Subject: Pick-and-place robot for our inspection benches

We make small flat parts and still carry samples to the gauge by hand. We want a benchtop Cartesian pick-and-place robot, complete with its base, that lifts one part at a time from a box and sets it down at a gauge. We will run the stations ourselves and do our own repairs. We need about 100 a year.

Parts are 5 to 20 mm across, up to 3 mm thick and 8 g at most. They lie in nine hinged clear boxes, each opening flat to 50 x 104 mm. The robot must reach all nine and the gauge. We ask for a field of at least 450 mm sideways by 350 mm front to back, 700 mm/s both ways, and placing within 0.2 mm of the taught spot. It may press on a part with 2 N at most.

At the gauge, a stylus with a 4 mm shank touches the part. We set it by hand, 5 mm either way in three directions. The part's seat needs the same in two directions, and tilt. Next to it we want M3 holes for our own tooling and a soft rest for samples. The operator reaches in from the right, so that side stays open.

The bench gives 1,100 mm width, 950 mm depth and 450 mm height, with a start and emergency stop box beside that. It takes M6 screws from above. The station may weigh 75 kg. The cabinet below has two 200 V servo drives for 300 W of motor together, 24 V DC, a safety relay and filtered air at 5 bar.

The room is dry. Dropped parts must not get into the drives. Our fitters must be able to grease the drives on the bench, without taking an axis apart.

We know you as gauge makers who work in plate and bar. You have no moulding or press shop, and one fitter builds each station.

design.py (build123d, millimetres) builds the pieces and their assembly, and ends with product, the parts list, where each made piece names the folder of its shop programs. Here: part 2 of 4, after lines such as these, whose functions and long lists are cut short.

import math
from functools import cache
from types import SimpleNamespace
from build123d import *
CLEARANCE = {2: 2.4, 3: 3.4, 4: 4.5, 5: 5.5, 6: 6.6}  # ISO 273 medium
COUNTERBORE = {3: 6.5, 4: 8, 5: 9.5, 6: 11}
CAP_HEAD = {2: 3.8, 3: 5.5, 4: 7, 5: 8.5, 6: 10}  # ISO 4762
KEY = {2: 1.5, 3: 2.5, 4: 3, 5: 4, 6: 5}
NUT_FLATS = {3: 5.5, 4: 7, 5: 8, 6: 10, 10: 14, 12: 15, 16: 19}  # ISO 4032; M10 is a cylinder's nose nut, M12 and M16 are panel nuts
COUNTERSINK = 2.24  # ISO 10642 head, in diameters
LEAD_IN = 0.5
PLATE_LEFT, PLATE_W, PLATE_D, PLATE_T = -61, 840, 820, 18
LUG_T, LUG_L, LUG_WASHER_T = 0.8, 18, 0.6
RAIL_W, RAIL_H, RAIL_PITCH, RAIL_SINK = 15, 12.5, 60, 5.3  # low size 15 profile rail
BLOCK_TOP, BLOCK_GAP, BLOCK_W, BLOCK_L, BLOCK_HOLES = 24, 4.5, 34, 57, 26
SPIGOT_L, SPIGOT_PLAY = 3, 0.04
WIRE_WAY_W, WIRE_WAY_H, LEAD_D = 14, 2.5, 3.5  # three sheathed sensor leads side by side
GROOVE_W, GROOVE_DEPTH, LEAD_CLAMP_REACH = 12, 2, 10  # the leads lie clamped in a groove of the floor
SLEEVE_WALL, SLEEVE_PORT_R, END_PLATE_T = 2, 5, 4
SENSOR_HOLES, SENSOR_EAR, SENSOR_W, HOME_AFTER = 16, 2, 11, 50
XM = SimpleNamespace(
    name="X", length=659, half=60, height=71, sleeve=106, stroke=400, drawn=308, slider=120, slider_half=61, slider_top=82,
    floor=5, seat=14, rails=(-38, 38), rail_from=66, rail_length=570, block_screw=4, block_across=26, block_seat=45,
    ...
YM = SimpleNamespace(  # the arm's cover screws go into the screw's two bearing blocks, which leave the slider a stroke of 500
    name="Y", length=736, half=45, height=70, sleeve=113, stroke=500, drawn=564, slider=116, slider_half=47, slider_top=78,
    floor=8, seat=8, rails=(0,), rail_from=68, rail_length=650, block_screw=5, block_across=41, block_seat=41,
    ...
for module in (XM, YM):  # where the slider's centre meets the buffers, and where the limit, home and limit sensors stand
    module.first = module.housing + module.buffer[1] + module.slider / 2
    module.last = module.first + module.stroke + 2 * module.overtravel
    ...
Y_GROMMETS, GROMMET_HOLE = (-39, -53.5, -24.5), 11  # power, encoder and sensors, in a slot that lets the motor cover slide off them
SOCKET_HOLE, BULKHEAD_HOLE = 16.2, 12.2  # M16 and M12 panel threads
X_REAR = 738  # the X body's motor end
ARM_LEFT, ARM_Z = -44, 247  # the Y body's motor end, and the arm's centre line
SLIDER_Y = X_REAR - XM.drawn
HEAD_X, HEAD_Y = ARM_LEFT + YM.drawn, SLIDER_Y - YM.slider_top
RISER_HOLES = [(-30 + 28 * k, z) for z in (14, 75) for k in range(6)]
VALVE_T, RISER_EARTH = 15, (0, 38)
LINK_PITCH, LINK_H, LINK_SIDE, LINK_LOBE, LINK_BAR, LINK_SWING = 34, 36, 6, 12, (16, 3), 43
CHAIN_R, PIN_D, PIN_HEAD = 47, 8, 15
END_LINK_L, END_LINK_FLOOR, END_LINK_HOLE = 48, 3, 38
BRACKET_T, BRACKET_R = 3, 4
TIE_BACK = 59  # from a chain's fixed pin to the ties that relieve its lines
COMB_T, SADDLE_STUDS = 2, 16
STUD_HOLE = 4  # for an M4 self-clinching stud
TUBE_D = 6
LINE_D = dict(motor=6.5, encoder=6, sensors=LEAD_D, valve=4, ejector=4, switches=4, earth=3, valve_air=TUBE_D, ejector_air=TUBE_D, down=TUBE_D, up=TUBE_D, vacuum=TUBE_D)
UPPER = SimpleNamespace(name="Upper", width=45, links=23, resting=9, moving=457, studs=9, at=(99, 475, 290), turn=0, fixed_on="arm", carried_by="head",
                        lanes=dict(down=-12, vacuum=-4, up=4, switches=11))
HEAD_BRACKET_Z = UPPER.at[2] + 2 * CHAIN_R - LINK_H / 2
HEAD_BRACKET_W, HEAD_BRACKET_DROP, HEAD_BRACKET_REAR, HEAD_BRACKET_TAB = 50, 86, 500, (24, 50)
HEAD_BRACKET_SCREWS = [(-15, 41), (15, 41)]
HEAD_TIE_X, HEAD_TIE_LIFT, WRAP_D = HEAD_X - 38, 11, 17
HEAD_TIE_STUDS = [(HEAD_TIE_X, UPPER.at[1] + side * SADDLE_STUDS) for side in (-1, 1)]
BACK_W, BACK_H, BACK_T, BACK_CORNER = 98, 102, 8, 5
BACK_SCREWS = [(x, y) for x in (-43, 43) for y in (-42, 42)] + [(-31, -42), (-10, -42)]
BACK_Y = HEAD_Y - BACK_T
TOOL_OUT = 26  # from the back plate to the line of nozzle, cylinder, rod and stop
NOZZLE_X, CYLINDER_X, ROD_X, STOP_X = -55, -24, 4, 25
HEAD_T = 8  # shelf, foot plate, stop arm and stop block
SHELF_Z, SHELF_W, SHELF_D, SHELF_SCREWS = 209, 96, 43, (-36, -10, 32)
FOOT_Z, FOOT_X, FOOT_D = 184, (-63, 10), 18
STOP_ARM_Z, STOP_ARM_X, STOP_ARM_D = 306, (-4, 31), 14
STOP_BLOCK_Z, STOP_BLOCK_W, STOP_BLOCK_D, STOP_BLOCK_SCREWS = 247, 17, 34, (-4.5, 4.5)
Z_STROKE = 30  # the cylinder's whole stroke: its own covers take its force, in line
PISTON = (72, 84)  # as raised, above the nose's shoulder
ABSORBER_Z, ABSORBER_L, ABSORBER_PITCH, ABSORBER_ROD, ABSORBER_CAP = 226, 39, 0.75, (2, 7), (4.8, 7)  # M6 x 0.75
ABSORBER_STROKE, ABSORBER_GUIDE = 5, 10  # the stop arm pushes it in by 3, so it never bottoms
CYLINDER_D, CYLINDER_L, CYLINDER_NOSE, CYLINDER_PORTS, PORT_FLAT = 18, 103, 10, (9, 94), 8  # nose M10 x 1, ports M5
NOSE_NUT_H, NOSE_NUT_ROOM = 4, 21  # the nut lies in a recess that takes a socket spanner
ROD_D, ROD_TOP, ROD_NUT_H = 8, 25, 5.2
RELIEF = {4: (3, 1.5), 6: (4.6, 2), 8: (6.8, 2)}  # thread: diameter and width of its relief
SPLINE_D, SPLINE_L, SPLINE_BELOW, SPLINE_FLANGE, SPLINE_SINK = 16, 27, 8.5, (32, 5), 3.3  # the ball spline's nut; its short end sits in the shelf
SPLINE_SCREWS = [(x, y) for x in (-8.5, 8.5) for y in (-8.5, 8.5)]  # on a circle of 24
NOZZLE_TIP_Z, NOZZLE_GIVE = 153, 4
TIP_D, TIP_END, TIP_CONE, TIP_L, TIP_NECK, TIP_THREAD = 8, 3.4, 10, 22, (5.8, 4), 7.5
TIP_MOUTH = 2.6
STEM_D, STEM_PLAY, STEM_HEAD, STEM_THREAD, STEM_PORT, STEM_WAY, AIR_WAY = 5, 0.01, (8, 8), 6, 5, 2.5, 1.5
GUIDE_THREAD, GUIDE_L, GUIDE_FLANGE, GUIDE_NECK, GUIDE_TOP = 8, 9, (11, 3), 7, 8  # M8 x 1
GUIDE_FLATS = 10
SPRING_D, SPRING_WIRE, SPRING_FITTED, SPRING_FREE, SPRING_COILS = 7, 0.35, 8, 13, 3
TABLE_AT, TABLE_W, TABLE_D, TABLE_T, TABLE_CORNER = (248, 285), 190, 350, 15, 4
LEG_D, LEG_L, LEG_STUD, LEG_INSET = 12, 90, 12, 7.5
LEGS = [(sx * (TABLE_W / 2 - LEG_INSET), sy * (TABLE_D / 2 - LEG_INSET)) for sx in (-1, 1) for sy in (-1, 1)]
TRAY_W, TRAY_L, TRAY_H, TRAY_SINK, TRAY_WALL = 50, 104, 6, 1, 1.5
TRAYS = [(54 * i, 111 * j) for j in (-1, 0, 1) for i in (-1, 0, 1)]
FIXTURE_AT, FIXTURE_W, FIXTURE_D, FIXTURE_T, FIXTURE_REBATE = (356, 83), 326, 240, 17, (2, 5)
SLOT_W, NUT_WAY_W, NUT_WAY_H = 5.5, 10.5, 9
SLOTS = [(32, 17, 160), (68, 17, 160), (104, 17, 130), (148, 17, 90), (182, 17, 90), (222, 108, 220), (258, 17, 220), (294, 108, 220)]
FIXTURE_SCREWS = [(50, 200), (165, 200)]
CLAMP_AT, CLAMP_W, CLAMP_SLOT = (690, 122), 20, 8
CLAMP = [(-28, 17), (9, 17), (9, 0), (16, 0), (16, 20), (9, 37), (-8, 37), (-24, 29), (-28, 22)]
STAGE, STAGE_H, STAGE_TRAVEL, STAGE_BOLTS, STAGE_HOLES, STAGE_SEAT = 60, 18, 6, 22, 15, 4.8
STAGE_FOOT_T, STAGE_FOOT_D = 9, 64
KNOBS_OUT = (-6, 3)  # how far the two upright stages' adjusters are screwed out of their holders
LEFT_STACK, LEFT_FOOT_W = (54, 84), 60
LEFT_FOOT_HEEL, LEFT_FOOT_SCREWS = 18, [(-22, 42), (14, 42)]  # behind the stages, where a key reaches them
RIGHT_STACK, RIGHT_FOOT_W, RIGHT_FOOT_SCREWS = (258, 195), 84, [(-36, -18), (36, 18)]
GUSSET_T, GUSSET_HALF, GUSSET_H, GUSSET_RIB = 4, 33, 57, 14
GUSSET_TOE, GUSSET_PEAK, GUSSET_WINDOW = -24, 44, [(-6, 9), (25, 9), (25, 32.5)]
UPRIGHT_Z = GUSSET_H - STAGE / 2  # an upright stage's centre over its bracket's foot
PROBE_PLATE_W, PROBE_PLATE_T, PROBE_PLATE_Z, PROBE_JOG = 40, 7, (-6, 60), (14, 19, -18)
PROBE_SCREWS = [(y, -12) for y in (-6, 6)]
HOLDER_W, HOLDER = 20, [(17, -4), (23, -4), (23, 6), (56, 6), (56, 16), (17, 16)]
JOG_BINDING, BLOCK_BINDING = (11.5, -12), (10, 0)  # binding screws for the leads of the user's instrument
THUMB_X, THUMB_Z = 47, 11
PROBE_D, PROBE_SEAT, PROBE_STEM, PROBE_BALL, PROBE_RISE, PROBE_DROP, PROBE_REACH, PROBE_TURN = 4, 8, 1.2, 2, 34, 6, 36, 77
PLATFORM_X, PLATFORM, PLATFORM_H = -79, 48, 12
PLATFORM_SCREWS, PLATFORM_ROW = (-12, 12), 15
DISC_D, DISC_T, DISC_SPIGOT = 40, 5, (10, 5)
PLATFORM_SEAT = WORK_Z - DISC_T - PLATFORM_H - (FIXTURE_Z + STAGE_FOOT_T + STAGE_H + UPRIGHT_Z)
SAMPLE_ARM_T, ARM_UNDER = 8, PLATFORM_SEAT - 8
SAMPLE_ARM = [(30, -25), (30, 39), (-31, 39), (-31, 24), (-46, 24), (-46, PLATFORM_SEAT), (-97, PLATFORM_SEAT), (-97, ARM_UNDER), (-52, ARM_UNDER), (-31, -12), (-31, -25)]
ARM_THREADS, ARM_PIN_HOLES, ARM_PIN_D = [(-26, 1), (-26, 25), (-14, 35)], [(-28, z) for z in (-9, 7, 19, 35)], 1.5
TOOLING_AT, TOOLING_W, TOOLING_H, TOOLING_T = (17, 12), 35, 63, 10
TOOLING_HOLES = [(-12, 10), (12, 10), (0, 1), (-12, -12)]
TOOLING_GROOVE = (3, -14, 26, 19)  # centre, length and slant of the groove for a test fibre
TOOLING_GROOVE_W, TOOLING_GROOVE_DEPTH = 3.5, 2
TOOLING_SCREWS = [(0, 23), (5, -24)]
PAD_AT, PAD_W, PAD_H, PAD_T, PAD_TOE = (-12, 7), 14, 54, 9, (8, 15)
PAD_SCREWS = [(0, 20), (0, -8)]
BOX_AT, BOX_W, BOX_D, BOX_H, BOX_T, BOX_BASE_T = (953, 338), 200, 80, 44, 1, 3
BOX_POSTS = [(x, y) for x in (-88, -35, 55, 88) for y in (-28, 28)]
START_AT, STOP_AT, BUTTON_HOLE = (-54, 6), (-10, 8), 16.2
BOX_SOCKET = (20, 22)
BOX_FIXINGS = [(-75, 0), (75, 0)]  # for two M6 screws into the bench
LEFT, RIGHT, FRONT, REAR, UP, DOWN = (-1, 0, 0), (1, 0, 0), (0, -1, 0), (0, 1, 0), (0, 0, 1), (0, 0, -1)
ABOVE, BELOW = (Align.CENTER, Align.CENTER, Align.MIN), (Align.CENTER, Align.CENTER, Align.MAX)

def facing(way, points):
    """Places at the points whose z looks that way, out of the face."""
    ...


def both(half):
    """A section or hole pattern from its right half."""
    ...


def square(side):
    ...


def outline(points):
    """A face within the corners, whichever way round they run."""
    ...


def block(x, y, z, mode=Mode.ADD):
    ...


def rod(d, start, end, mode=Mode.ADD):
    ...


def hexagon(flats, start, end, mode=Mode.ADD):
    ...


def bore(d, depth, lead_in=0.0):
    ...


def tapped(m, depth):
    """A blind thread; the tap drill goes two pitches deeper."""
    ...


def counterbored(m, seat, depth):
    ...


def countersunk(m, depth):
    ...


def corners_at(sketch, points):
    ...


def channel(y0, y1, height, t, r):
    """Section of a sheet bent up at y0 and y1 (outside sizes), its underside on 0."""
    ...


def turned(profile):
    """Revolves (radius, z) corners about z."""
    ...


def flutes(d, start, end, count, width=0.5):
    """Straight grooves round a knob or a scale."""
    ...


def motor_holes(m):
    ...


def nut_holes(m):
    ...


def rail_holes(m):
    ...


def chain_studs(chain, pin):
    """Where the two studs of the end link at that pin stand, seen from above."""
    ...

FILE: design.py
def make_head_bracket():
    """Rises from the head's back plate and reaches over the arm to the upper chain. Origin: the middle of its top front edge."""
    reach, half, (tab_w, tab_d) = HEAD_BRACKET_REAR - BACK_Y + BRACKET_T, HEAD_BRACKET_W / 2, HEAD_BRACKET_TAB
    section = channel(0, 2 * reach, HEAD_BRACKET_DROP, BRACKET_T, BRACKET_R)
    with BuildPart() as bracket:
        extrude(Plane(origin=(0, 0, 0), x_dir=REAR, z_dir=LEFT) * section, half, both=True)
        block((-half, half), (reach, 2 * reach), (-HEAD_BRACKET_DROP, 0), Mode.SUBTRACT)
        block((-half - tab_w, -half), (reach - tab_d, reach), (-BRACKET_T, 0))
        with Locations(facing(FRONT, [(x, 0, ARM_Z + z - HEAD_BRACKET_Z) for x, z in HEAD_BRACKET_SCREWS])):
            bore(CLEARANCE[4], BRACKET_T)
        with Locations([(x - HEAD_X, y - BACK_Y + BRACKET_T) for x, y in chain_studs(UPPER, UPPER.moving) + HEAD_TIE_STUDS]):
            bore(STUD_HOLE, BRACKET_T)
    return bracket.part


# ================================================================ head
SHELF_FIXINGS = [(x, SHELF_Z + HEAD_T / 2 - ARM_Z) for x in SHELF_SCREWS]
STOP_FIXINGS = [(STOP_X + x, STOP_BLOCK_Z + HEAD_T / 2 - ARM_Z) for x in STOP_BLOCK_SCREWS]


def make_back_plate():
    with BuildPart() as plate:
        with BuildSketch() as face:
            Rectangle(BACK_W, BACK_H)
            chamfer(face.vertices(), BACK_CORNER)
        extrude(amount=BACK_T)
        with Locations([(x, y, BACK_T) for x, y in BACK_SCREWS]):
            counterbored(4, 4.5, BACK_T)
        with Locations([(x, y, BACK_T) for x, y in HEAD_BRACKET_SCREWS]):
            bore(4, BACK_T)
        for m, places in ((4, SHELF_FIXINGS), (3, STOP_FIXINGS)):
            with Locations(facing(DOWN, [(x, y, 0) for x, y in places])):
                countersunk(m, BACK_T)
    return plate.part


def make_cylinder_shelf():
    with BuildPart() as shelf:
        block((-SHELF_W / 2, SHELF_W / 2), (TOOL_OUT - SHELF_D, TOOL_OUT), (0, HEAD_T))
        chamfer(shelf.edges().filter_by(Axis.Z).group_by(Axis.Y)[0], 2)
        with Locations(facing(DOWN, [(CYLINDER_X, 0, 0)])):
            bore(CYLINDER_NOSE + 0.5, HEAD_T)
            bore(NOSE_NUT_ROOM, NOSE_NUT_H)
        with Locations((STOP_X, 0, HEAD_T)):  # for the driver that sets the shock absorber
            bore(CLEARANCE[4], HEAD_T)
        with Locations((ROD_X, 0, HEAD_T)):
            bore(SPLINE_D, HEAD_T, LEAD_IN)
            with Locations(SPLINE_SCREWS):
                bore(3, HEAD_T)
        with Locations(facing(REAR, [(x, TOOL_OUT, HEAD_T / 2) for x in SHELF_SCREWS])):
            tapped(4, 9.5)
    return shelf.part


def make_foot_plate():
    with BuildPart() as foot:
        block(FOOT_X, (-FOOT_D / 2, FOOT_D / 2), (0, HEAD_T))
        chamfer(foot.edges().filter_by(Axis.Z), 1)
        for x, d in ((NOZZLE_X, GUIDE_THREAD), (CYLINDER_X, CLEARANCE[5]), (ROD_X, 6.2)):
            with Locations((x, 0, HEAD_T)):
                bore(d, HEAD_T)
    return foot.part


def make_stop_arm():
    with BuildPart() as arm:
        block(STOP_ARM_X, (-STOP_ARM_D / 2, STOP_ARM_D / 2), (0, HEAD_T))
        chamfer(arm.edges().filter_by(Axis.Z), 1)
        with Locations((ROD_X, 0, HEAD_T)):
            bore(6.2, HEAD_T)
    return arm.part


def make_stop_block():
    with BuildPart() as stop:
        block((-STOP_BLOCK_W / 2, STOP_BLOCK_W / 2), (TOOL_OUT - STOP_BLOCK_D, TOOL_OUT), (0, HEAD_T))
        with Locations((0, 0, HEAD_T)):
            bore(6, HEAD_T)
        with Locations(facing(REAR, [(x, TOOL_OUT, HEAD_T / 2) for x in STOP_BLOCK_SCREWS])):
            tapped(3, 9)
    return stop.part


def stud_end(m, shoulder, tip):
    """Corners of a threaded end, from its shoulder's relief to its chamfered tip."""
    way, (relief_d, relief_l) = math.copysign(1, tip - shoulder), RELIEF[m]
    relief = shoulder + way * relief_l
    return [(relief_d / 2, shoulder), (relief_d / 2, relief), (m / 2, relief), (m / 2, tip - way * LEAD_IN), (m / 2 - LEAD_IN, tip)]


ROD_L = STOP_ARM_Z - ROD_NUT_H - FOOT_Z - HEAD_T
ROD_STUD = HEAD_T + ROD_NUT_H + 1  # through the foot plate and its nut: a spline shaft can't be screwed in
STEM_L = GUIDE_TOP + GUIDE_L + NOZZLE_GIVE
STEM_WAY_L = STEM_HEAD[1] + STEM_L - 3  # the wide air way stops short of the thread's relief


def make_guide_rod():
    with BuildPart() as guide:
        turned([(0, -ROD_STUD), *stud_end(6, 0, -ROD_STUD)[::-1], (ROD_D / 2, 0), (ROD_D / 2, ROD_L), *stud_end(6, ROD_L, ROD_L + ROD_TOP), (0, ROD_L + ROD_TOP)])
        flutes(ROD_D, 0, ROD_L, 2, 1)  # the ball spline's grooves
    return guide.part


GUIDE_LEAD_IN = 0.3


def make_nozzle_bush():
    flange_d, flange_t = GUIDE_FLANGE
    with BuildPart() as bush:
        turned([(0, GUIDE_TOP), (GUIDE_NECK / 2, GUIDE_TOP), (GUIDE_NECK / 2, flange_t), (flange_d / 2, flange_t), (flange_d / 2, 0), *stud_end(GUIDE_THREAD, 0, -GUIDE_L), (0, -GUIDE_L)])
        with Locations((0, 0, GUIDE_TOP)):
            bore(STEM_D, GUIDE_TOP + GUIDE_L, GUIDE_LEAD_IN)
        for side in (-1, 1):  # spanner flats
            block((-flange_d, flange_d), (side * GUIDE_FLATS / 2, side * flange_d), (0, flange_t), Mode.SUBTRACT)
    return bush.part


def make_nozzle_stem():
    head_d, head_l = STEM_HEAD
    r = (STEM_D - STEM_PLAY) / 2
    with BuildPart() as stem:
        turned([(0, head_l), (head_d / 2, head_l), (head_d / 2, 0), (r, 0), (r, -STEM_L), *stud_end(4, -STEM_L, -STEM_L - STEM_THREAD), (0, -STEM_L - STEM_THREAD)])
        with Locations((0, 0, head_l)):
            tapped(5, STEM_PORT)  # M5 air port
            bore(STEM_WAY, STEM_WAY_L)
            bore(AIR_WAY, head_l + STEM_L + STEM_THREAD)
    return stem.part


def make_nozzle_tip():
    neck_d, neck_l = TIP_NECK
    with BuildPart() as tip:
        turned([(0, 0), (TIP_END / 2, 0), (TIP_D / 2, TIP_CONE), (TIP_D / 2, TIP_L), (neck_d / 2, TIP_L), (neck_d / 2, TIP_L + neck_l), (0, TIP_L + neck_l)])
        with Locations((0, 0, TIP_L + neck_l)):
            tapped(4, TIP_THREAD)
        with Locations(facing(DOWN, [(0, 0, 0)])):
            bore(AIR_WAY, TIP_L + neck_l, (TIP_MOUTH - AIR_WAY) / 2)
    return tip.part


def make_nozzle_spring():
    """The room that the coil takes up as fitted."""
    with BuildPart() as spring:
        rod(SPRING_D, 0, SPRING_FITTED)
        rod(SPRING_D - 2 * SPRING_WIRE, 0, SPRING_FITTED, Mode.SUBTRACT)
    return spring.part


# ================================================================ tray table
LEG_THREAD = 8


def make_table_top():
    with BuildPart() as top:
        with BuildSketch():
            RectangleRounded(TABLE_W, TABLE_D, TABLE_CORNER)
        extrude(amount=TABLE_T)
        with BuildSketch(Plane.XY.offset(TABLE_T)):
            with Locations(TRAYS):
                RectangleRounded(TRAY_W + 0.6, TRAY_L + 0.6, 3.3)
        extrude(amount=-TRAY_SINK, mode=Mode.SUBTRACT)
        with Locations([(x, y, TABLE_T) for x, y in LEGS]):
            counterbored(4, 5, TABLE_T)
    return top.part


def make_table_leg():
    with BuildPart() as leg:
        turned([(0, LEG_L), (LEG_D / 2, LEG_L), (LEG_D / 2, 0), *stud_end(6, 0, -LEG_STUD), (0, -LEG_STUD)])
        with Locations((0, 0, LEG_L)):
            tapped(4, LEG_THREAD)
    return leg.part


# ================================================================ gauging fixture
def make_fixture_plate():
    inset, rise = FIXTURE_REBATE
    with BuildPart() as plate:
        block((0, FIXTURE_W), (0, FIXTURE_D), (rise, FIXTURE_T))
        block((inset, FIXTURE_W - inset), (inset, FIXTURE_D - inset), (0, rise))
        for width, height in ((SLOT_W, FIXTURE_T), (NUT_WAY_W, NUT_WAY_H)):
            with BuildSketch():
                for x, start, end in SLOTS:
                    with Locations((x, (start + end) / 2)):
                        SlotCenterToCenter(end - start, width, rotation=90)
            extrude(amount=height, mode=Mode.SUBTRACT)
        with Locations([(x, y, FIXTURE_T) for x, y in FIXTURE_SCREWS]):
            counterbored(6, 7, FIXTURE_T)
    return plate.part


CLAMP_TOP, CLAMP_SEAT = CLAMP[5][1], 5


def make_toe_clamp():
    with BuildPart() as clamp:
        with BuildSketch(Plane.XZ) as side:
            add(outline(CLAMP))
            fillet(corners_at(side, [CLAMP[1]]), 4.5)
        extrude(amount=CLAMP_W / 2, both=True)
        for width, depth in ((COUNTERBORE[6], CLAMP_SEAT), (CLEARANCE[6], CLAMP_TOP)):
            with BuildSketch(Plane.XY.offset(CLAMP_TOP)):
                SlotCenterPoint((-CLAMP_SLOT / 2, 0), (0, 0), width)
            extrude(amount=-depth, mode=Mode.SUBTRACT)
    return clamp.part


STAGE_FOOT_SEAT = 6


def stage_foot(width, screws, bolts, heel=0):
    with BuildPart() as foot:
        block((-width / 2, width / 2), (-STAGE_FOOT_D / 2, STAGE_FOOT_D / 2 + heel), (0, STAGE_FOOT_T))
        with Locations((0, 0, STAGE_FOOT_T)):
            with Locations(screws):
                counterbored(5, STAGE_FOOT_SEAT, STAGE_FOOT_T)
            with Locations(bolts):
                bore(4, STAGE_FOOT_T)
    return foot.part


def make_left_stage_foot():
    return stage_foot(LEFT_FOOT_W, LEFT_FOOT_SCREWS, [(-STAGE_BOLTS, 0), (STAGE_BOLTS, 0)], LEFT_FOOT_HEEL)


def make_right_stage_foot():
    return stage_foot(RIGHT_FOOT_W, RIGHT_FOOT_SCREWS, [(0, -STAGE_BOLTS), (0, STAGE_BOLTS)])


def make_gusset_bracket():
    """Stands an upright stage on a level one."""
    inner = GUSSET_HALF - GUSSET_T
    with BuildPart() as bracket:
        with BuildSketch(Plane.XZ) as angle:
            add(outline([(-GUSSET_HALF, 0), (GUSSET_HALF, 0), (GUSSET_HALF, GUSSET_H), (inner, GUSSET_H), (inner, GUSSET_T), (-GUSSET_HALF, GUSSET_T)]))
            fillet(corners_at(angle, [(inner, GUSSET_T)]), 4.2)
        extrude(amount=STAGE / 2, both=True)
        with BuildSketch(Plane.XZ) as rib:
            roots = [(inner, GUSSET_PEAK), (GUSSET_TOE, GUSSET_T)]
            add(outline([(-GUSSET_HALF, 0), (GUSSET_HALF, 0), (GUSSET_HALF, GUSSET_H), (inner, GUSSET_H), *roots, (-GUSSET_HALF, GUSSET_T)]))
            add(outline(GUSSET_WINDOW), mode=Mode.SUBTRACT)
            fillet(corners_at(rib, GUSSET_WINDOW + roots), 4.2)
        extrude(amount=GUSSET_RIB / 2, both=True)
        with Locations([(x, y, GUSSET_T) for x, y in square(2 * STAGE_HOLES)]):
            bore(CLEARANCE[4], GUSSET_T)
        with Locations(facing(RIGHT, [(GUSSET_HALF, y, UPRIGHT_Z + z) for y, z in square(2 * STAGE_HOLES)])):
            bore(CLEARANCE[4], GUSSET_T)
    return bracket.part


def make_probe_plate():
    """Rides on the left upright stage, whose centre is its origin; its jogged foot carries the probe holder."""
    (low, high), (near, far, toe), t = PROBE_PLATE_Z, PROBE_JOG, PROBE_PLATE_T
    with BuildPart() as plate:
        extrude(Plane.XZ * outline([(0, high), (0, low), (near, low), (near, toe), (far, toe), (far, low + t), (t, low + t), (t, high)]), PROBE_PLATE_W / 2, both=True)
        with Locations(facing(RIGHT, [(t, side * STAGE_HOLES, STAGE_HOLES) for side in (-1, 1)])):
            counterbored(4, 4, t)
        with Locations(facing(RIGHT, [(far, y, z) for y, z in PROBE_SCREWS])):
            bore(CLEARANCE[3], far - near)
        with Locations((*JOG_BINDING, low + t)):
            bore(4, t)
    return plate.part


(HOLDER_FROM, HOLDER_FOOT), (HOLDER_WEB, HOLDER_STEP), HOLDER_TOP = HOLDER[0], HOLDER[2], HOLDER[-1][1]


def make_holder_block():
    with BuildPart() as spacer:
        block((0, HOLDER_FROM), (-HOLDER_W / 2, HOLDER_W / 2), (HOLDER_FOOT, HOLDER_STEP))
        for way, x, depth in ((LEFT, 0, 6), (RIGHT, HOLDER_FROM, 7)):
            with Locations(facing(way, [(x, y, 0) for y, _ in PROBE_SCREWS])):
                tapped(3, depth)
        with Locations((*BLOCK_BINDING, HOLDER_STEP)):
            bore(4, HOLDER_STEP - HOLDER_FOOT)
    return spacer.part


def make_probe_holder():
    with BuildPart() as holder:
        extrude(Plane.XZ * outline(HOLDER), HOLDER_W / 2, both=True)
        with Locations(facing(RIGHT, [(HOLDER_WEB, y, 0) for y, _ in PROBE_SCREWS])):
            bore(CLEARANCE[3], HOLDER_WEB - HOLDER_FROM)
        with Locations((THUMB_X, 0, HOLDER_TOP)):
            bore(PROBE_D + 0.1, PROBE_SEAT)
        with Locations(facing(FRONT, [(THUMB_X, -HOLDER_W / 2, THUMB_Z)])):
            bore(3, HOLDER_W / 2)
    return holder.part


ARM_FIXINGS = [(TOOLING_AT[0] + x, TOOLING_AT[1] + y) for x, y in TOOLING_SCREWS] + [(PAD_AT[0] + x, PAD_AT[1] + y) for x, y in PAD_SCREWS]


def make_sample_arm():
    """Rides on the right upright stage, whose centre is its origin, and reaches left under the tilt platform."""
    with BuildPart() as arm:
        with BuildSketch() as side:
            add(outline(SAMPLE_ARM))
            fillet(corners_at(side, [SAMPLE_ARM[k] for k in (3, 5, 8, 9)]), 3.2)
        extrude(amount=SAMPLE_ARM_T)
        with Locations([(x, y, SAMPLE_ARM_T) for x, y in square(2 * STAGE_HOLES)]):
            counterbored(4, 4.5, SAMPLE_ARM_T)
        for d, places in ((3, ARM_FIXINGS), (4, ARM_THREADS), (ARM_PIN_D, ARM_PIN_HOLES)):
            with Locations([(x, y, SAMPLE_ARM_T) for x, y in places]):
                bore(d, SAMPLE_ARM_T)
        with Locations(facing(FRONT, [(PLATFORM_X + x, ARM_UNDER, SAMPLE_ARM_T / 2) for x in PLATFORM_SCREWS])):
            bore(CLEARANCE[3], PLATFORM_SEAT - ARM_UNDER)
    return arm.part


def make_tooling_plate():
    x, y, length, slant = TOOLING_GROOVE
    with BuildPart() as plate:
        Box(TOOLING_W, TOOLING_H, TOOLING_T, align=ABOVE)
        with BuildSketch(Plane.XY.offset(TOOLING_T)):
            with Locations((x, y)):
                SlotOverall(length, TOOLING_GROOVE_W, rotation=slant)
        extrude(amount=-TOOLING_GROOVE_DEPTH, mode=Mode.SUBTRACT)
        with Locations([(x, y, TOOLING_T) for x, y in TOOLING_HOLES]):
            bore(3, TOOLING_T)
        with Locations([(x, y, TOOLING_T) for x, y in TOOLING_SCREWS]):
            counterbored(3, 5, TOOLING_T)
    return plate.part


def make_guide_pad():
    toe_h, toe_t = PAD_TOE
    with BuildPart() as pad:
        Box(PAD_W, PAD_H, PAD_T, align=ABOVE)
        block((-PAD_W / 2, PAD_W / 2), (-PAD_H / 2, toe_h - PAD_H / 2), (0, toe_t))
        with Locations([(x, y, PAD_T) for x, y in PAD_SCREWS]):
            counterbored(3, 4, PAD_T)
    return pad.part


DISC_EDGE = 1
DISC_PRESS, DISC_HOLLOW, DISC_RELIEF = 0.09, 6.8, (9.8, 3)  # a light press fit in the platform's H7 bore


def make_sample_disc():
    (spigot_d, spigot_l), (relief_d, relief_l) = DISC_SPIGOT, DISC_RELIEF
    with BuildPart() as disc:
        rod(DISC_D, 0, DISC_T)
        chamfer(disc.edges().sort_by(Axis.Z)[-1], DISC_EDGE)
        rod(relief_d, -relief_l, 0)
        rod(spigot_d + DISC_PRESS, -spigot_l, -relief_l)  # centres it on the platform, and holds it down against the nozzle's suction
        chamfer(disc.edges().sort_by(Axis.Z)[0], LEAD_IN)
        rod(DISC_HOLLOW, -spigot_l, 0, Mode.SUBTRACT)
    return disc.part


# ================================================================ button box
def make_box_cover():
    """A lid with four walls folded down; its top lies on z = 0."""
    edge = 2.5 * BOX_T
    across = channel(-BOX_D / 2, BOX_D / 2, BOX_H - 0.5, BOX_T, BOX_T)
    along = channel(-BOX_W / 2, BOX_W / 2, BOX_H - 0.5, BOX_T, BOX_T)
    with BuildPart() as cover:
        extrude(Plane(origin=(0, 0, 0), x_dir=REAR, z_dir=LEFT) * across, BOX_W / 2 - edge, both=True)
        extrude(Plane(origin=(0, 0, 0), x_dir=RIGHT, z_dir=REAR) * along, BOX_D / 2 - edge, both=True)
        with Locations(BOX_POSTS):
            bore(CLEARANCE[3], BOX_T)
        with Locations(START_AT, STOP_AT):
            bore(BUTTON_HOLE, BOX_T)
        with Locations(facing(REAR, [(BOX_SOCKET[0], BOX_D / 2, BOX_SOCKET[1] - BOX_H)])):
            bore(SOCKET_HOLE, BOX_T)
    return cover.part


def make_box_base():
    with BuildPart() as base:
        with BuildSketch():
            RectangleRounded(BOX_W - 2 * BOX_T - 1.5, BOX_D - 2 * BOX_T - 1.5, 2)
        extrude(amount=BOX_BASE_T)
        for d, places in ((3, BOX_POSTS), (CLEARANCE[6], BOX_FIXINGS)):
            with Locations([(x, y, BOX_BASE_T) for x, y in places]):
                bore(d, BOX_BASE_T)
    return base.part


# ================================================================ bought: fasteners
@cache
def make_screw(standard, m, length):
    tip = [(m / 2, 0.12 * m - length), (0.38 * m, -length), (0, -length)]
    with BuildPart() as screw:
        if standard == "ISO4762":
            r, top, key = CAP_HEAD[m] / 2, m, KEY[m]
            turned([(0, m), (0.9 * r, m), (r, 0.9 * m), (r, 0), (m / 2, 0), *tip])
        elif standard == "ISO7380":
            r, top, key = 0.95 * m, 0.55 * m, 0.62 * m
            turned([(0, top), (0.41 * r, top), (0.7 * r, 0.72 * top), (0.91 * r, 0.4 * top), (r, 0.15 * top), (r, 0), (m / 2, 0), *tip])
        else:
            r, top, key = COUNTERSINK * m / 2, 0, 0.62 * m
            turned([(0, 0), (r, 0), (m / 2, m / 2 - r), *tip])
        hexagon(key, top - 0.45 * m, top, Mode.SUBTRACT)
    return screw.part


@cache
def make_nut(m, height):
    with BuildPart() as nut:
        hexagon(NUT_FLATS[m], 0, height)
        rod(m, 0, height, Mode.SUBTRACT)
    return nut.part


@cache
def make_pin(d, length, chamfered_ends=2):
    with BuildPart() as pin:
        rod(d, 0, length)
        chamfer(pin.edges().filter_by(GeomType.CIRCLE).sort_by(Axis.Z)[-chamfered_ends:], 0.1 * d)
    return pin.part


@cache
def make_ring(inside, outside, width):
    with BuildPart() as ring:
        rod(outside, 0, width)
        rod(inside, 0, width, Mode.SUBTRACT)
    return ring.part


def make_inner_ring(size):
    d, outside, width = size
    return make_ring(d, d + 0.32 * (outside - d), width)


def make_outer_ring(size):
    d, outside, width = size
    return make_ring(d + 0.32 * (outside - d) + 0.1, outside, width)


CIRCLIP_T, CIRCLIP_SINK = {8: 0.8, 10: 1}, 0.4  # DIN 471


def make_circlip(d):
    with BuildPart() as clip:
        rod(d + 3, 0, CIRCLIP_T[d])
        block((0, d / 2 + 3), (-3, 3), (0, CIRCLIP_T[d]))
        rod(d - CIRCLIP_SINK, 0, CIRCLIP_T[d], Mode.SUBTRACT)
        block((0, d), (-0.5, 0.5), (0, CIRCLIP_T[d]), Mode.SUBTRACT)
    return clip.part


def make_slot_nut():
    with BuildPart() as nut:
        Box(10, 14, 5, align=BELOW)
        bore(5, 5)
    return nut.part


POST_L = BOX_H - BOX_T - BOX_BASE_T


def make_box_post():
    with BuildPart() as post:
        hexagon(NUT_FLATS[3], 0, POST_L)
        rod(3, 0.2 - BOX_BASE_T, 0)
        rod(3, POST_L - 8, POST_L, Mode.SUBTRACT)
    return post.part


# ================================================================ bought: drives and guides
def rail_section(play):
    w, h = RAIL_W / 2 + play, RAIL_H
    return outline(both([(w, 0), (w, 0.4 * h), (w - 1.5, 0.55 * h), (w - 1.5, 0.65 * h), (w, 0.8 * h), (w, h + play)]))


def make_rail(m):
    with BuildPart() as rail:
        extrude(Plane.YZ * rail_section(0), m.rail_length)
        with Locations([(x, 0, RAIL_H) for x in rail_holes(m)]):
            bore(CLEARANCE[4], RAIL_H)
            bore(7.5, RAIL_SINK)
    return rail.part


BLOCK_THREAD = 7


def block_threads(m):
    return [(a * BLOCK_HOLES / 2, b * m.block_across / 2, BLOCK_TOP) for a in (-1, 1) for b in (-1, 1)]


def make_rail_block(m):
    flange = max(BLOCK_W, m.block_across + 11 * (m.block_across > BLOCK_W)) / 2
    with BuildPart() as carriage:
        block((-20, 20), (-BLOCK_W / 2, BLOCK_W / 2), (BLOCK_GAP, BLOCK_TOP))
        block((-20, 20), (-flange, flange), (BLOCK_TOP - BLOCK_THREAD, BLOCK_TOP))
        block((-BLOCK_L / 2, BLOCK_L / 2), (0.5 - BLOCK_W / 2, BLOCK_W / 2 - 0.5), (BLOCK_GAP, BLOCK_TOP - 1))  # ball returns and wipers
        extrude(Plane.YZ * rail_section(0.05), BLOCK_L, both=True, mode=Mode.SUBTRACT)
        with Locations(block_threads(m)):
            bore(m.block_screw, BLOCK_THREAD)
    return carriage.part


def make_ball_screw(m):
    """The shoulder for the fixed bearings lies on z = 0."""
    groove = m.thread + m.far_bearing[2]
    with BuildPart() as screw:
        rod(m.screw_d, 0, m.thread)
        rod(m.journal, -m.journal_l, 0)
        rod(m.drive_d, -m.journal_l - m.drive_l, -m.journal_l)
        rod(m.far_journal, m.thread, groove + 0.2)
        rod(m.far_journal - CIRCLIP_SINK, groove, groove + 3)
        rod(m.far_journal, groove + 0.25 + CIRCLIP_T[m.far_journal], groove + 3)
        ends = screw.edges().filter_by(GeomType.CIRCLE).sort_by(Axis.Z)
        chamfer([ends[0], ends[-1]], LEAD_IN)
    return screw.part


def make_ball_nut(m):
    with BuildPart() as nut:
        with BuildSketch():
            Circle(m.flange_d / 2)
            Rectangle(m.flange_d, m.flange_flats, rotation=m.nut_turn, mode=Mode.INTERSECT)
        extrude(amount=m.flange_t)
        rod(m.nut_d - 0.04, -m.nut_l, 0)
        with Locations(Rot(0, 0, m.nut_turn) * Pos(m.nut_circle / 2, 0, m.flange_t)):  # grease nipple
            rod(5, 0, 2)
            rod(3.5, 2, 5)
        rod(m.screw_d + 0.1, -m.nut_l, m.flange_t, Mode.SUBTRACT)
        with Locations([(y, z - m.axis, m.flange_t) for y, z in nut_holes(m)]):
            bore(CLEARANCE[4], m.flange_t)
    return nut.part


ENCODER_L, OUTLET_H = 18, 14


def make_servo_stator(m):
    """Flange, winding case and encoder; the flange's face lies on z = 0."""
    side, case = m.motor, m.motor_l - ENCODER_L
    with BuildPart() as stator:
        with BuildSketch():
            RectangleRounded(side, side, 3)
        extrude(amount=-m.motor_flange)
        with BuildSketch() as section:
            Rectangle(side, side)
            chamfer(section.vertices(), 0.29 * side)
        extrude(amount=-case)
        rod(0.76 * side, -m.motor_l, -case)
        rod(m.pilot - 0.02, 0, SPIGOT_L)
        for y, z in m.outlets:  # power and encoder plugs
            block((-side / 2 - OUTLET_H, -side / 4), (y - 6, y + 6), (z - 7, z + 7))
        rod(0.45 * side + 1, 7 - case, -9, Mode.SUBTRACT)
        rod(m.shaft[0] + 0.1, 1 - case, SPIGOT_L, Mode.SUBTRACT)
        with Locations([(y, z - m.axis) for y, z in motor_holes(m)]):
            bore(CLEARANCE[m.motor_screw], m.motor_flange)
    return stator.part


def make_servo_rotor(m):
    case = m.motor_l - ENCODER_L
    with BuildPart() as rotor:
        rod(m.shaft[0], 1.1 - case, m.shaft[1])
        chamfer(rotor.edges().sort_by(Axis.Z)[-1], LEAD_IN)
        rod(0.45 * m.motor, 7.1 - case, -9.1)
    return rotor.part


def coupling_screws(m):
    d, start, end = m.coupling
    return facing(RIGHT, [(m.clamp_screw, 0.35 * d, z) for z in (5, end - start - 5)])


def make_coupling(m):
    """Two slit clamping hubs with a disc pack between them; the motor's end lies on z = 0."""
    d, start, end = m.coupling
    length = end - start
    with BuildPart() as coupling:
        rod(d, 0, 11)
        rod(d - 3, 11, length - 11)
        rod(d, 13, length - 13)
        rod(d, length - 11, length)
        rod(m.shaft[0], 0, length - 14, Mode.SUBTRACT)
        rod(m.drive_d, 0, length, Mode.SUBTRACT)
        for z in (0, length - 10):
            block((-0.5, 0.5), (0, d), (z, z + 10), Mode.SUBTRACT)
        with Locations(coupling_screws(m)):
            rod(CAP_HEAD[m.clamp_screw] + 0.3, 0, d, Mode.SUBTRACT)
            bore(CLEARANCE[m.clamp_screw], m.clamp_screw)
            bore(m.clamp_screw, d)
    return coupling.part


def make_lock_nut(m):
    flats, height = m.lock_nut
    with BuildPart() as nut:
        hexagon(flats, 0, height)
        rod(m.journal, 0, height, Mode.SUBTRACT)
        with Locations(facing(REAR, [(0, flats / 2, height / 2)])):  # its set screw
            rod(3, 0, 0.5)
            rod(1.5, -1, 0.5, Mode.SUBTRACT)
    return nut.part


def make_buffer(m):
    d, length = m.buffer
    with BuildPart() as buffer:
        rod(d, 0, length)
        chamfer(buffer.edges().sort_by(Axis.Z)[-1], 1)
        rod(4, -6, 0)
    return buffer.part


LEAD_PROUD = LEAD_D - GROOVE_DEPTH


def make_lead_clamp():
    """Its finger lies across the three leads, toward +y."""
    with BuildPart() as clamp:
        Box(8, 8, LEAD_PROUD, align=ABOVE)
        block((-4, 4), (3, LEAD_CLAMP_REACH + GROOVE_W / 2), (LEAD_PROUD, 2 * LEAD_PROUD))
        rod(CLEARANCE[3], 0, LEAD_PROUD, Mode.SUBTRACT)
    return clamp.part


def make_slot_sensor():
    with BuildPart() as sensor:
        Box(SENSOR_HOLES + 6, SENSOR_W, SENSOR_EAR, align=ABOVE)
        Box(8, SENSOR_W, 11.5, align=ABOVE)
        block((-4, 4), (-2.5, 2.5), (5, 12), Mode.SUBTRACT)
        with Locations([(side * SENSOR_HOLES / 2, 0, SENSOR_EAR) for side in (-1, 1)]):
            bore(CLEARANCE[3], SENSOR_EAR)
    return sensor.part


SOCKET_L, INLET_L = 10, 42


def make_socket():
    """M12 panel socket with an M16 x 1.5 thread; the panel's outer face lies on z = 0."""
    with BuildPart() as socket:
        hexagon(18, 0, 4)
        rod(14, 4, 14)
        rod(16, -SOCKET_L, 0)
        rod(11, 6, 14, Mode.SUBTRACT)
        rod(8, 6, 13)
        block((3, 4), (-0.7, 0.7), (6, 13), Mode.SUBTRACT)  # key
    return socket.part


def make_motor_inlet():
    """The same socket as a panel feed-through: a closed shell covers its terminals, and a gland grips the cable's sheath."""
    socket = make_socket()
    with BuildPart() as inlet:
        add(socket)
        rod(15, 8 - INLET_L, -SOCKET_L)
        hexagon(13, -INLET_L, 8 - INLET_L)
        rod(LINE_D["motor"], -INLET_L, 8 - INLET_L, Mode.SUBTRACT)
    return inlet.part

def make_earth_lug():
    with BuildPart() as lug:
        rod(10, 0, LUG_T)
        block((-LUG_L, 0), (-2, 2), (0, LUG_T))
        with Locations(facing(LEFT, [(-LUG_L, 0, 2.7)])):
            rod(5, -9, 0)
        rod(5.3, 0, LUG_T, Mode.SUBTRACT)
    return lug.part


def make_grommet():
    with BuildPart() as grommet:
        rod(GROMMET_HOLE, 0, SLEEVE_WALL)
        rod(GROMMET_HOLE + 3, -1.5, 0)
        rod(GROMMET_HOLE + 3, SLEEVE_WALL, SLEEVE_WALL + 1.5)
        rod(7, -2, 4, Mode.SUBTRACT)
    return grommet.part


# ================================================================ bought: air
PISTON_ROD_END = FOOT_Z - 4 - SHELF_Z - HEAD_T


def make_cylinder_barrel():
    """Stands on its nose's shoulder, ports toward -y."""
    with BuildPart() as barrel:
        rod(CYLINDER_D, 0, CYLINDER_L)
        rod(CYLINDER_NOSE, -HEAD_T, 0)
        block((-6, 6), (-6, 6), (CYLINDER_L, CYLINDER_L + 9))
        for z in (17, CYLINDER_L - 17):  # where the tube is rolled onto the end covers
            with Locations((0, 0, z)):
                Torus(CYLINDER_D / 2 + 0.4, 0.8, mode=Mode.SUBTRACT)
        rod(16, PISTON[0] - Z_STROKE, PISTON[1], Mode.SUBTRACT)
        rod(5.06, -HEAD_T, PISTON[0], Mode.SUBTRACT)
        for z in CYLINDER_PORTS:
            block((-6, 6), (-CYLINDER_D, -PORT_FLAT), (z - 6, z + 6), Mode.SUBTRACT)
        with Locations(facing(FRONT, [(0, -PORT_FLAT, z) for z in CYLINDER_PORTS])):
            bore(5, 4.6)
        with Locations((0, -4.2)):  # air ways from the ports to the bore
            rod(1.2, *CYLINDER_PORTS, Mode.SUBTRACT)
    return barrel.part


def make_cylinder_piston():
    with BuildPart() as piston:
        rod(15.94, *PISTON)
        rod(5, PISTON_ROD_END, PISTON[0])
    return piston.part


THROTTLE_OUT, THROTTLE_ARM = 8.5, 20


def make_throttle_stud():
    with BuildPart() as stud:
        rod(5, -3.5, 1)
        rod(6, 0.2, 14)
        hexagon(7, 14, 17)
        rod(6, 17, 22)  # needle knob
        rod(2, -3.5, 10, Mode.SUBTRACT)
        with Locations(facing(RIGHT, [(3, 0, THROTTLE_OUT)])):
            bore(1.8, 3)
    return stud.part


def make_throttle_body():
    with BuildPart() as body:
        rod(12, 3, 14)
        rod(9, 0, 3)
        with Locations(facing(RIGHT, [(THROTTLE_ARM, 0, THROTTLE_OUT)])):
            rod(7, -THROTTLE_ARM, -12)
            rod(12, -12, 0)
            bore(TUBE_D, 10)
            bore(2, THROTTLE_ARM)
        rod(6, 0, 14, Mode.SUBTRACT)
    return body.part


SWITCH_L, SWITCH_OUT = 30, 16


def make_cylinder_switch():
    with BuildPart() as switch:
        rod(CYLINDER_D + 1.2, 2, 10)  # band
        block((-3.5, 3.5), (-SWITCH_OUT, 0), (-SWITCH_L / 2, SWITCH_L / 2))
        block((-7, 7), (-13, -6), (3, 9))  # the band's clamping screw
        rod(CYLINDER_D, -SWITCH_L, SWITCH_L, Mode.SUBTRACT)
    return switch.part


def make_switch_lamp():
    with BuildPart() as lamp:
        rod(4, 0, 1)
    return lamp.part


def make_spline_nut():
    """Its flange stands on z = 0."""
    flange_d, flange_t = SPLINE_FLANGE
    with BuildPart() as nut:
        rod(flange_d, 0, flange_t)
        rod(SPLINE_D, -SPLINE_BELOW, SPLINE_L - SPLINE_BELOW)
        rod(ROD_D + 0.04, -SPLINE_BELOW, SPLINE_L - SPLINE_BELOW, Mode.SUBTRACT)
        with Locations([(x, y, flange_t) for x, y in SPLINE_SCREWS]):
            counterbored(3, SPLINE_SINK, flange_t)
    return nut.part


def make_absorber_body():
    with BuildPart() as body:
        rod(6, 0, ABSORBER_L)
        rod(ABSORBER_ROD[0] + 0.06, ABSORBER_L - ABSORBER_GUIDE - ABSORBER_STROKE, ABSORBER_L, Mode.SUBTRACT)
        block((-0.5, 0.5), (-3, 3), (0, 1.2), Mode.SUBTRACT)  # slot for a driver
    return body.part


def make_absorber_plunger():
    (rod_d, rod_l), (cap_d, cap_l) = ABSORBER_ROD, ABSORBER_CAP
    with BuildPart() as plunger:
        rod(rod_d, -ABSORBER_GUIDE, rod_l)
        rod(cap_d, rod_l, rod_l + cap_l)
    return plunger.part


FITTING_H, FITTING_THREAD = 14, 3.5


def make_nozzle_fitting():
    with BuildPart() as fitting:
        hexagon(11, 0, FITTING_H - 2)
        rod(9, FITTING_H - 2, FITTING_H)
        rod(5, -FITTING_THREAD, 0)
        with Locations((0, 0, FITTING_H)):
            bore(TUBE_D, 11)
            bore(2, FITTING_H + FITTING_THREAD)
    return fitting.part


BULKHEAD_L = 20


def make_bulkhead():
    with BuildPart() as union:
        hexagon(14, 0, 5)
        rod(12, -BULKHEAD_L, 9)
        rod(TUBE_D, -BULKHEAD_L, 9, Mode.SUBTRACT)
    return union.part


HOLE_STEP = RISER_HOLES[1][0] - RISER_HOLES[0][0]
VALVE_PORTS = {"P": ((-6, 9), LEFT), "A": ((17, 18), REAR), "B": ((29, 18), REAR)}
EJECTOR_PORTS = {"P": ((-5, 14), LEFT), "V": ((-5, 30), LEFT)}


def air_unit(x, y, coil, ports):
    """A flat air unit with push-in ports; its first fixing hole is the origin, and its mounting face lies on z = 0."""
    with BuildPart() as unit:
        block(x, y, (-VALVE_T, 0))
        block(*coil, (1 - VALVE_T, -1))
        with Locations((0, 0), (HOLE_STEP, 0)):
            bore(CLEARANCE[4], VALVE_T)
        for at, way in ports.values():
            with Locations(facing(way, [(*at, -VALVE_T / 2)])):
                bore(TUBE_D, 6)
    return unit.part


# Valve and ejector are drawn with their mounting feet, which are drilled to the riser's hole pitch
def make_valve():
    return air_unit((-6, 36), (-12, 18), ((36, 68), (-8, 14)), VALVE_PORTS)


def make_ejector():
    return air_unit((-5, 36), (-4.5, 38), ((36, 58), (14, 38)), EJECTOR_PORTS)


# ================================================================ bought: drag chains
def link_sides(chain, side, rear_pin=None, front_pin=None):
    """Two side plates with that outline. At the rear pin the outer half is a lobe and the inner half a recess; at the front pin the reverse."""
    half = chain.width / 2
    outer, inner = (half - LINK_SIDE / 2 + 0.1, half), (half - LINK_SIDE, half - LINK_SIDE / 2 - 0.1)
    for way in (FRONT, REAR):
        extrude(Pos(0, way[1] * (half - LINK_SIDE), 0) * (Plane.XZ * outline(side)), LINK_SIDE, dir=way)
        for x, lobe in ((rear_pin, outer), (front_pin, inner)):
            if x is not None:
                with Locations(facing(way, [(x, 0, 0)])):
                    recess = (inner[0], outer[0]) if lobe is outer else (inner[1], half)
                    rod(2 * LINK_LOBE + 0.6, *recess, Mode.SUBTRACT)
                    rod(2 * LINK_LOBE, *lobe)
                    rod(PIN_D + 0.2 * (lobe is inner), 0, half, Mode.SUBTRACT)


LINK_GAP, LINK_NOTCH = 0.4, LINK_H / 2 * math.tan(math.radians(LINK_SWING / 2)) + 0.6


def make_chain_link(chain):
    """Its pins lie at x = 0 and LINK_PITCH. It bends toward +z, and its ends butt the other way."""
    h, p, (bar_l, bar_t) = LINK_H / 2 - 0.2, LINK_PITCH, LINK_BAR
    inside = chain.width / 2 - LINK_SIDE
    with BuildPart() as link:
        link_sides(chain, [(LINK_GAP, -h), (p - LINK_GAP, -h), (p - LINK_GAP, 0), (p - LINK_NOTCH, h), (LINK_NOTCH, h), (LINK_GAP, 0)], 0, p)
        for z in ((-h, bar_t - h), (h - bar_t, h)):
            block(((p - bar_l) / 2, (p + bar_l) / 2), (-inside, inside), z)
    return link.part


def end_floor(chain, x, z):
    inside = chain.width / 2 - LINK_SIDE
    block((x * END_LINK_L, x * (LINK_LOBE + 4)), (-inside, inside), (z * LINK_H / 2, z * (LINK_H / 2 - END_LINK_FLOOR)))
    with Locations([(x * END_LINK_HOLE, side * chain.studs, LINK_H / 2) for side in (-1, 1)]):
        bore(CLEARANCE[4], LINK_H)


def make_fixed_end_link(chain):
    h = LINK_H / 2
    with BuildPart() as link:
        link_sides(chain, [(-END_LINK_L, -h), (-LINK_GAP, -h), (-LINK_GAP, 0), (-LINK_NOTCH, h), (-h, h), (-END_LINK_L, -h / 3)], front_pin=0)
        end_floor(chain, -1, -1)
    return link.part


def make_moving_end_link(chain):
    h = LINK_H / 2
    with BuildPart() as link:
        link_sides(chain, [(LINK_GAP, -h), (h, -h), (END_LINK_L, h / 3), (END_LINK_L, h), (LINK_NOTCH, h), (LINK_GAP, 0)], rear_pin=0)
        end_floor(chain, 1, 1)
    return link.part


@cache
def make_chain_pin():
    with BuildPart() as pin:
        rod(PIN_HEAD, 0, 0.8)
        rod(PIN_D, -LINK_SIDE, 0)
    return pin.part


def make_strain_relief(chain):
    """Lies on an end link's floor, under its nuts, and has a tooth and a tie for each line. Origin: that link's pin."""
    half, floor = chain.width / 2 - LINK_SIDE - 0.5, END_LINK_FLOOR - LINK_H / 2
    with BuildPart() as comb:
        block((-TIE_BACK - 3, 6 - END_LINK_HOLE), (-half, half), (floor, floor + COMB_T))
        block((-TIE_BACK - 3, -END_LINK_L - 1), (-half, half), (-LINK_H / 2, floor))
        with Locations([(-END_LINK_HOLE, side * chain.studs, floor + COMB_T) for side in (-1, 1)]):
            bore(CLEARANCE[4], COMB_T)
        for line, lane in chain.lanes.items():
            block((-TIE_BACK - 3, 3 - TIE_BACK), (lane - 1, lane + 1), (floor, 0))
            with Locations(facing(RIGHT, [(-TIE_BACK, lane, 0)])):
                rod(LINE_D[line] + 1.6, -1.8, 1.8)
                rod(LINE_D[line], -3, 3, Mode.SUBTRACT)
    return comb.part


def make_tie_mount():
    """A saddle for two studs, with its tie closed round the wrapped bundle."""
    with BuildPart() as mount:
        Box(12, 2 * SADDLE_STUDS + 10, COMB_T, align=ABOVE)
        with Locations([(0, side * SADDLE_STUDS, COMB_T) for side in (-1, 1)]):
            bore(CLEARANCE[4], COMB_T)
        with Locations(facing(RIGHT, [(0, 0, HEAD_TIE_LIFT)])):
            rod(WRAP_D + 2.6, -3.8, 3.8)
            rod(WRAP_D, -3.8, 3.8, Mode.SUBTRACT)
    return mount.part


# ================================================================ bought: trays, stages and buttons
def make_tray():
    """A hinged clear box, opened flat."""
    with BuildPart() as tray:
        halves = [(0, side * (TRAY_L - TRAY_W) / 2) for side in (-1, 1)]
        with BuildSketch():
            with Locations(halves):
                RectangleRounded(TRAY_W, TRAY_W, 3)
        extrude(amount=TRAY_H)
        with Locations(facing(RIGHT, [(x, 0, TRAY_H) for x in (-14, 14)])):  # hinge knuckles
            rod(5.5, -4, 4)
        with Locations([(0, side * (TRAY_L / 2 - 0.75), TRAY_H) for side in (-1, 1)]):  # catches
            Box(5, 1.5, 2.5, align=ABOVE)
        with BuildSketch(Plane.XY.offset(TRAY_WALL)):
            with Locations(halves):
                RectangleRounded(TRAY_W - 2 * TRAY_WALL, TRAY_W - 2 * TRAY_WALL, 1.5)
        extrude(amount=TRAY_H, mode=Mode.SUBTRACT)
    return tray.part


STAGE_SPLIT, SPINDLE_Z, SPINDLE_D, SPINDLE_L = 9, 15.5, 4, 22
SLEEVE_D, SLEEVE_SEAT, LOCK_SCREWS = 6, (13, 23), [(x, -STAGE / 2, 6) for x in (-26, 26)]
TABLE_THREADS = [(x, y, STAGE_H) for x, y in square(2 * STAGE_HOLES) + [(-STAGE_BOLTS, 0), (STAGE_BOLTS, 0)]]
LOCK_THREADS = [turn * place for turn in (Rot(), Rot(0, 0, 180)) for place in facing(FRONT, LOCK_SCREWS)]  # the lock goes on either side
BASE_THREADS = [(x, y, 0) for x, y in square(2 * STAGE_HOLES)]


def stage_way(play):
    """Section of the vee ways between a stage's base and its table."""
    return outline(both([(11 + play, 8), (11 + play, 9.2), (9.5 + play, 10.7), (11 + play, 12.2), (11 + play, 12.5 + play)]))


def make_stage_base():
    half, (near, far) = STAGE / 2, SLEEVE_SEAT
    with BuildPart() as base:
        Box(STAGE, STAGE, STAGE_SPLIT - 0.3, align=ABOVE)
        extrude(Plane.YZ * stage_way(0), half, both=True)
        block((-half - far, -half), (-9, 9), (1, STAGE_SPLIT - 0.3))
        block((-half - far, -half - near), (-9, 9), (1, SPINDLE_Z + 6))  # holds the micrometer
        with Locations(facing(LEFT, [(-half - far, 0, SPINDLE_Z)])):
            bore(SLEEVE_D, far - near)
        with Locations(LOCK_THREADS):
            bore(2, 5)
        with Locations([(0, side * STAGE_BOLTS, STAGE_SPLIT) for side in (-1, 1)]):
            counterbored(4, STAGE_SPLIT - STAGE_SEAT, STAGE_SPLIT)
        with Locations(facing(DOWN, BASE_THREADS)):
            bore(4, STAGE_SPLIT)
    return base.part


def make_stage_table():
    half = STAGE / 2
    with BuildPart() as table:
        block((-half, half), (-half, half), (STAGE_SPLIT, STAGE_H))
        extrude(Plane.YZ * stage_way(0.05), half, both=True, mode=Mode.SUBTRACT)
        with Locations(facing(LEFT, [(-half, 0, SPINDLE_Z)])):
            rod(SPINDLE_D, 0, SPINDLE_L)
        with Locations(TABLE_THREADS):
            bore(4, STAGE_H)
        with Locations([(0, side * STAGE_BOLTS, STAGE_H) for side in (-1, 1)]):
            bore(COUNTERBORE[4], STAGE_H)
        for way in (FRONT, REAR):  # the screws that preload the ways: two with heads and two sunk
            with Locations(facing(way, [(x, way[1] * half, 15) for x in (-10, 0)])):
                rod(4, 0, 1)
                rod(1.5, 0, 1, Mode.SUBTRACT)
            with Locations(facing(way, [(x, way[1] * half, 15) for x in (10, 20)])):
                bore(2.2, 2)
    return table.part


def make_stage_lock():
    half = STAGE / 2
    with BuildPart() as lock:
        block((-half, half), (-half - 1.5, -half), (0.5, 12))
        block((-half, half), (-half - 0.2, -half), (STAGE_SPLIT - 0.3, 12), Mode.SUBTRACT)
        with Locations(facing(FRONT, LOCK_SCREWS)):
            rod(4, 0, 3.5)
            rod(2, -4, 0)
        with Locations(facing(FRONT, [(0, -half - 1, 7)])):  # lock screw
            rod(7, 0, 5)
    return lock.part


def stage_adjuster(thimble):
    """Sleeve and thimble round the spindle; the edge of the stage's table lies on z = 0."""
    turned([(0, SLEEVE_SEAT[0]), (SLEEVE_D / 2, SLEEVE_SEAT[0]), (SLEEVE_D / 2, thimble[0][1]), *thimble])
    rod(SPINDLE_D + 0.1, 0, SPINDLE_L + STAGE_TRAVEL - min(KNOBS_OUT) + 1, Mode.SUBTRACT)


def make_stage_micrometer():
    with BuildPart() as head:
        stage_adjuster([(5, 30), (5, 44), (6.5, 48), (6.5, 66), (3.5, 68), (3.5, 74), (0, 74)])
        flutes(13, 57, 67, 24)
        flutes(13, 47, 51, 25, 0.2)  # the thimble's ticks
        with Locations([(0, side * 5, z) for side in (-1, 1) for z in range(32, 44)]):  # the sleeve's ticks
            Box(3, 0.3, 0.2, mode=Mode.SUBTRACT)
    return head.part


KNOB_FROM = 32


def make_stage_knob():
    with BuildPart() as knob:
        stage_adjuster([(7.5, KNOB_FROM), (9, 33.5), (9, 37.5), (7.5, 39), (0, 39)])
        flutes(18, KNOB_FROM, 39, 30)
    return knob.part


def make_stage_collar():
    """Lengthens the holder of the right upright stage's knob."""
    with BuildPart() as collar:
        block((-9, 9), (-6, 6), (SLEEVE_SEAT[1], KNOB_FROM + KNOBS_OUT[1]))
        rod(SLEEVE_D + 0.1, 0, 2 * KNOB_FROM, Mode.SUBTRACT)
    return collar.part


def make_tilt_platform():
    half = PLATFORM / 2
    with BuildPart() as platform:
        Box(PLATFORM, PLATFORM, 6.5, align=ABOVE)
        Box(PLATFORM - 6, PLATFORM - 6, 8, align=ABOVE)
        block((-half, half), (-half, half), (7.5, PLATFORM_H))
        block((half - 16, half - 4), (-half - 3, -half + 2), (-20, 6))
        with Locations(facing(FRONT, [(half - 10, -half - 3, z) for z in (1, -16)])):  # adjusting knobs
            rod(5, 0, 4)
            rod(13, 4, 12)
        with Locations((0, 0, PLATFORM_H)):
            bore(DISC_SPIGOT[0], DISC_SPIGOT[1] + 1)
        with Locations(facing(DOWN, [(x, PLATFORM_ROW, 0) for x in PLATFORM_SCREWS])):
            bore(3, 6)
    return platform.part


THUMB_L = 12


def make_thumb_screw():
    with BuildPart() as screw:
        rod(10, 0, 4)
        chamfer(screw.edges().filter_by(GeomType.CIRCLE), 0.6)
        flutes(10, 0, 4, 20)
        rod(3, -THUMB_L, 0)
    return screw.part


def make_probe():
    with BuildPart() as probe:
        with BuildLine(Plane.XZ):
            FilletPolyline((0, 0), (0, PROBE_RISE), (PROBE_REACH - PROBE_DROP, PROBE_RISE), (PROBE_REACH, PROBE_RISE - PROBE_DROP), radius=4)
        with BuildSketch():
            Circle(PROBE_STEM / 2)
        sweep()
        rod(PROBE_D, 0, PROBE_SEAT)
        with Locations((PROBE_REACH, 0, PROBE_RISE - PROBE_DROP)):
            Sphere(PROBE_BALL / 2)
    return probe.part


BUTTON_L, BUTTON_TRAVEL = 28, 3


def make_button_body(round_bezel):
    """16 mm panel button with its contact block; the panel's face lies on z = 0."""
    with BuildPart() as body:
        if round_bezel:
            Cylinder(9.5, 7, align=ABOVE)
        else:
            Box(19, 19, 5, align=ABOVE)
        rod(16, -12, 0)
        block((-6, 6), (-5, 5), (-BUTTON_L, -12))
        rod(10.1, -8 - BUTTON_TRAVEL, 7, Mode.SUBTRACT)
    return body.part


def make_stop_mushroom():
    with BuildPart() as head:
        rod(23, 12, 19)
        fillet(head.edges().sort_by(Axis.Z)[-1], 4)
        rod(10, -8, 12)
    return head.part


def make_start_cap():
    with BuildPart() as cap:
        block((-9, 9), (-9, 9), (5 + BUTTON_TRAVEL, 12))
        fillet(cap.edges().filter_by(Axis.Z), 2)
        rod(10, -8, 9)
    return cap.part


# ================================================================ where everything goes
XM.frame = Plane(origin=(0, X_REAR, PLATE_T), x_dir=FRONT, z_dir=UP).location
YM.frame = Plane(origin=(ARM_LEFT, SLIDER_Y, ARM_Z), x_dir=RIGHT, z_dir=FRONT).location
PLACES = {}  # piece: the place of each copy
SCREWS = {}  # piece: standard, thread and length
CAP, BUTTON, SUNK = "ISO4762", "ISO7380", "ISO10642"


def screws(name, standard, m, length, places):
    PLACES[name], SCREWS[name] = places, (standard, m, length)


def within(frame, way, points):
    return [frame * place for place in facing(way, points)]


def station(m, x, y=0, z=0):
    """A place in a module whose z runs along the screw."""
    return m.frame * Pos(x, y, z) * Plane.YZ.location
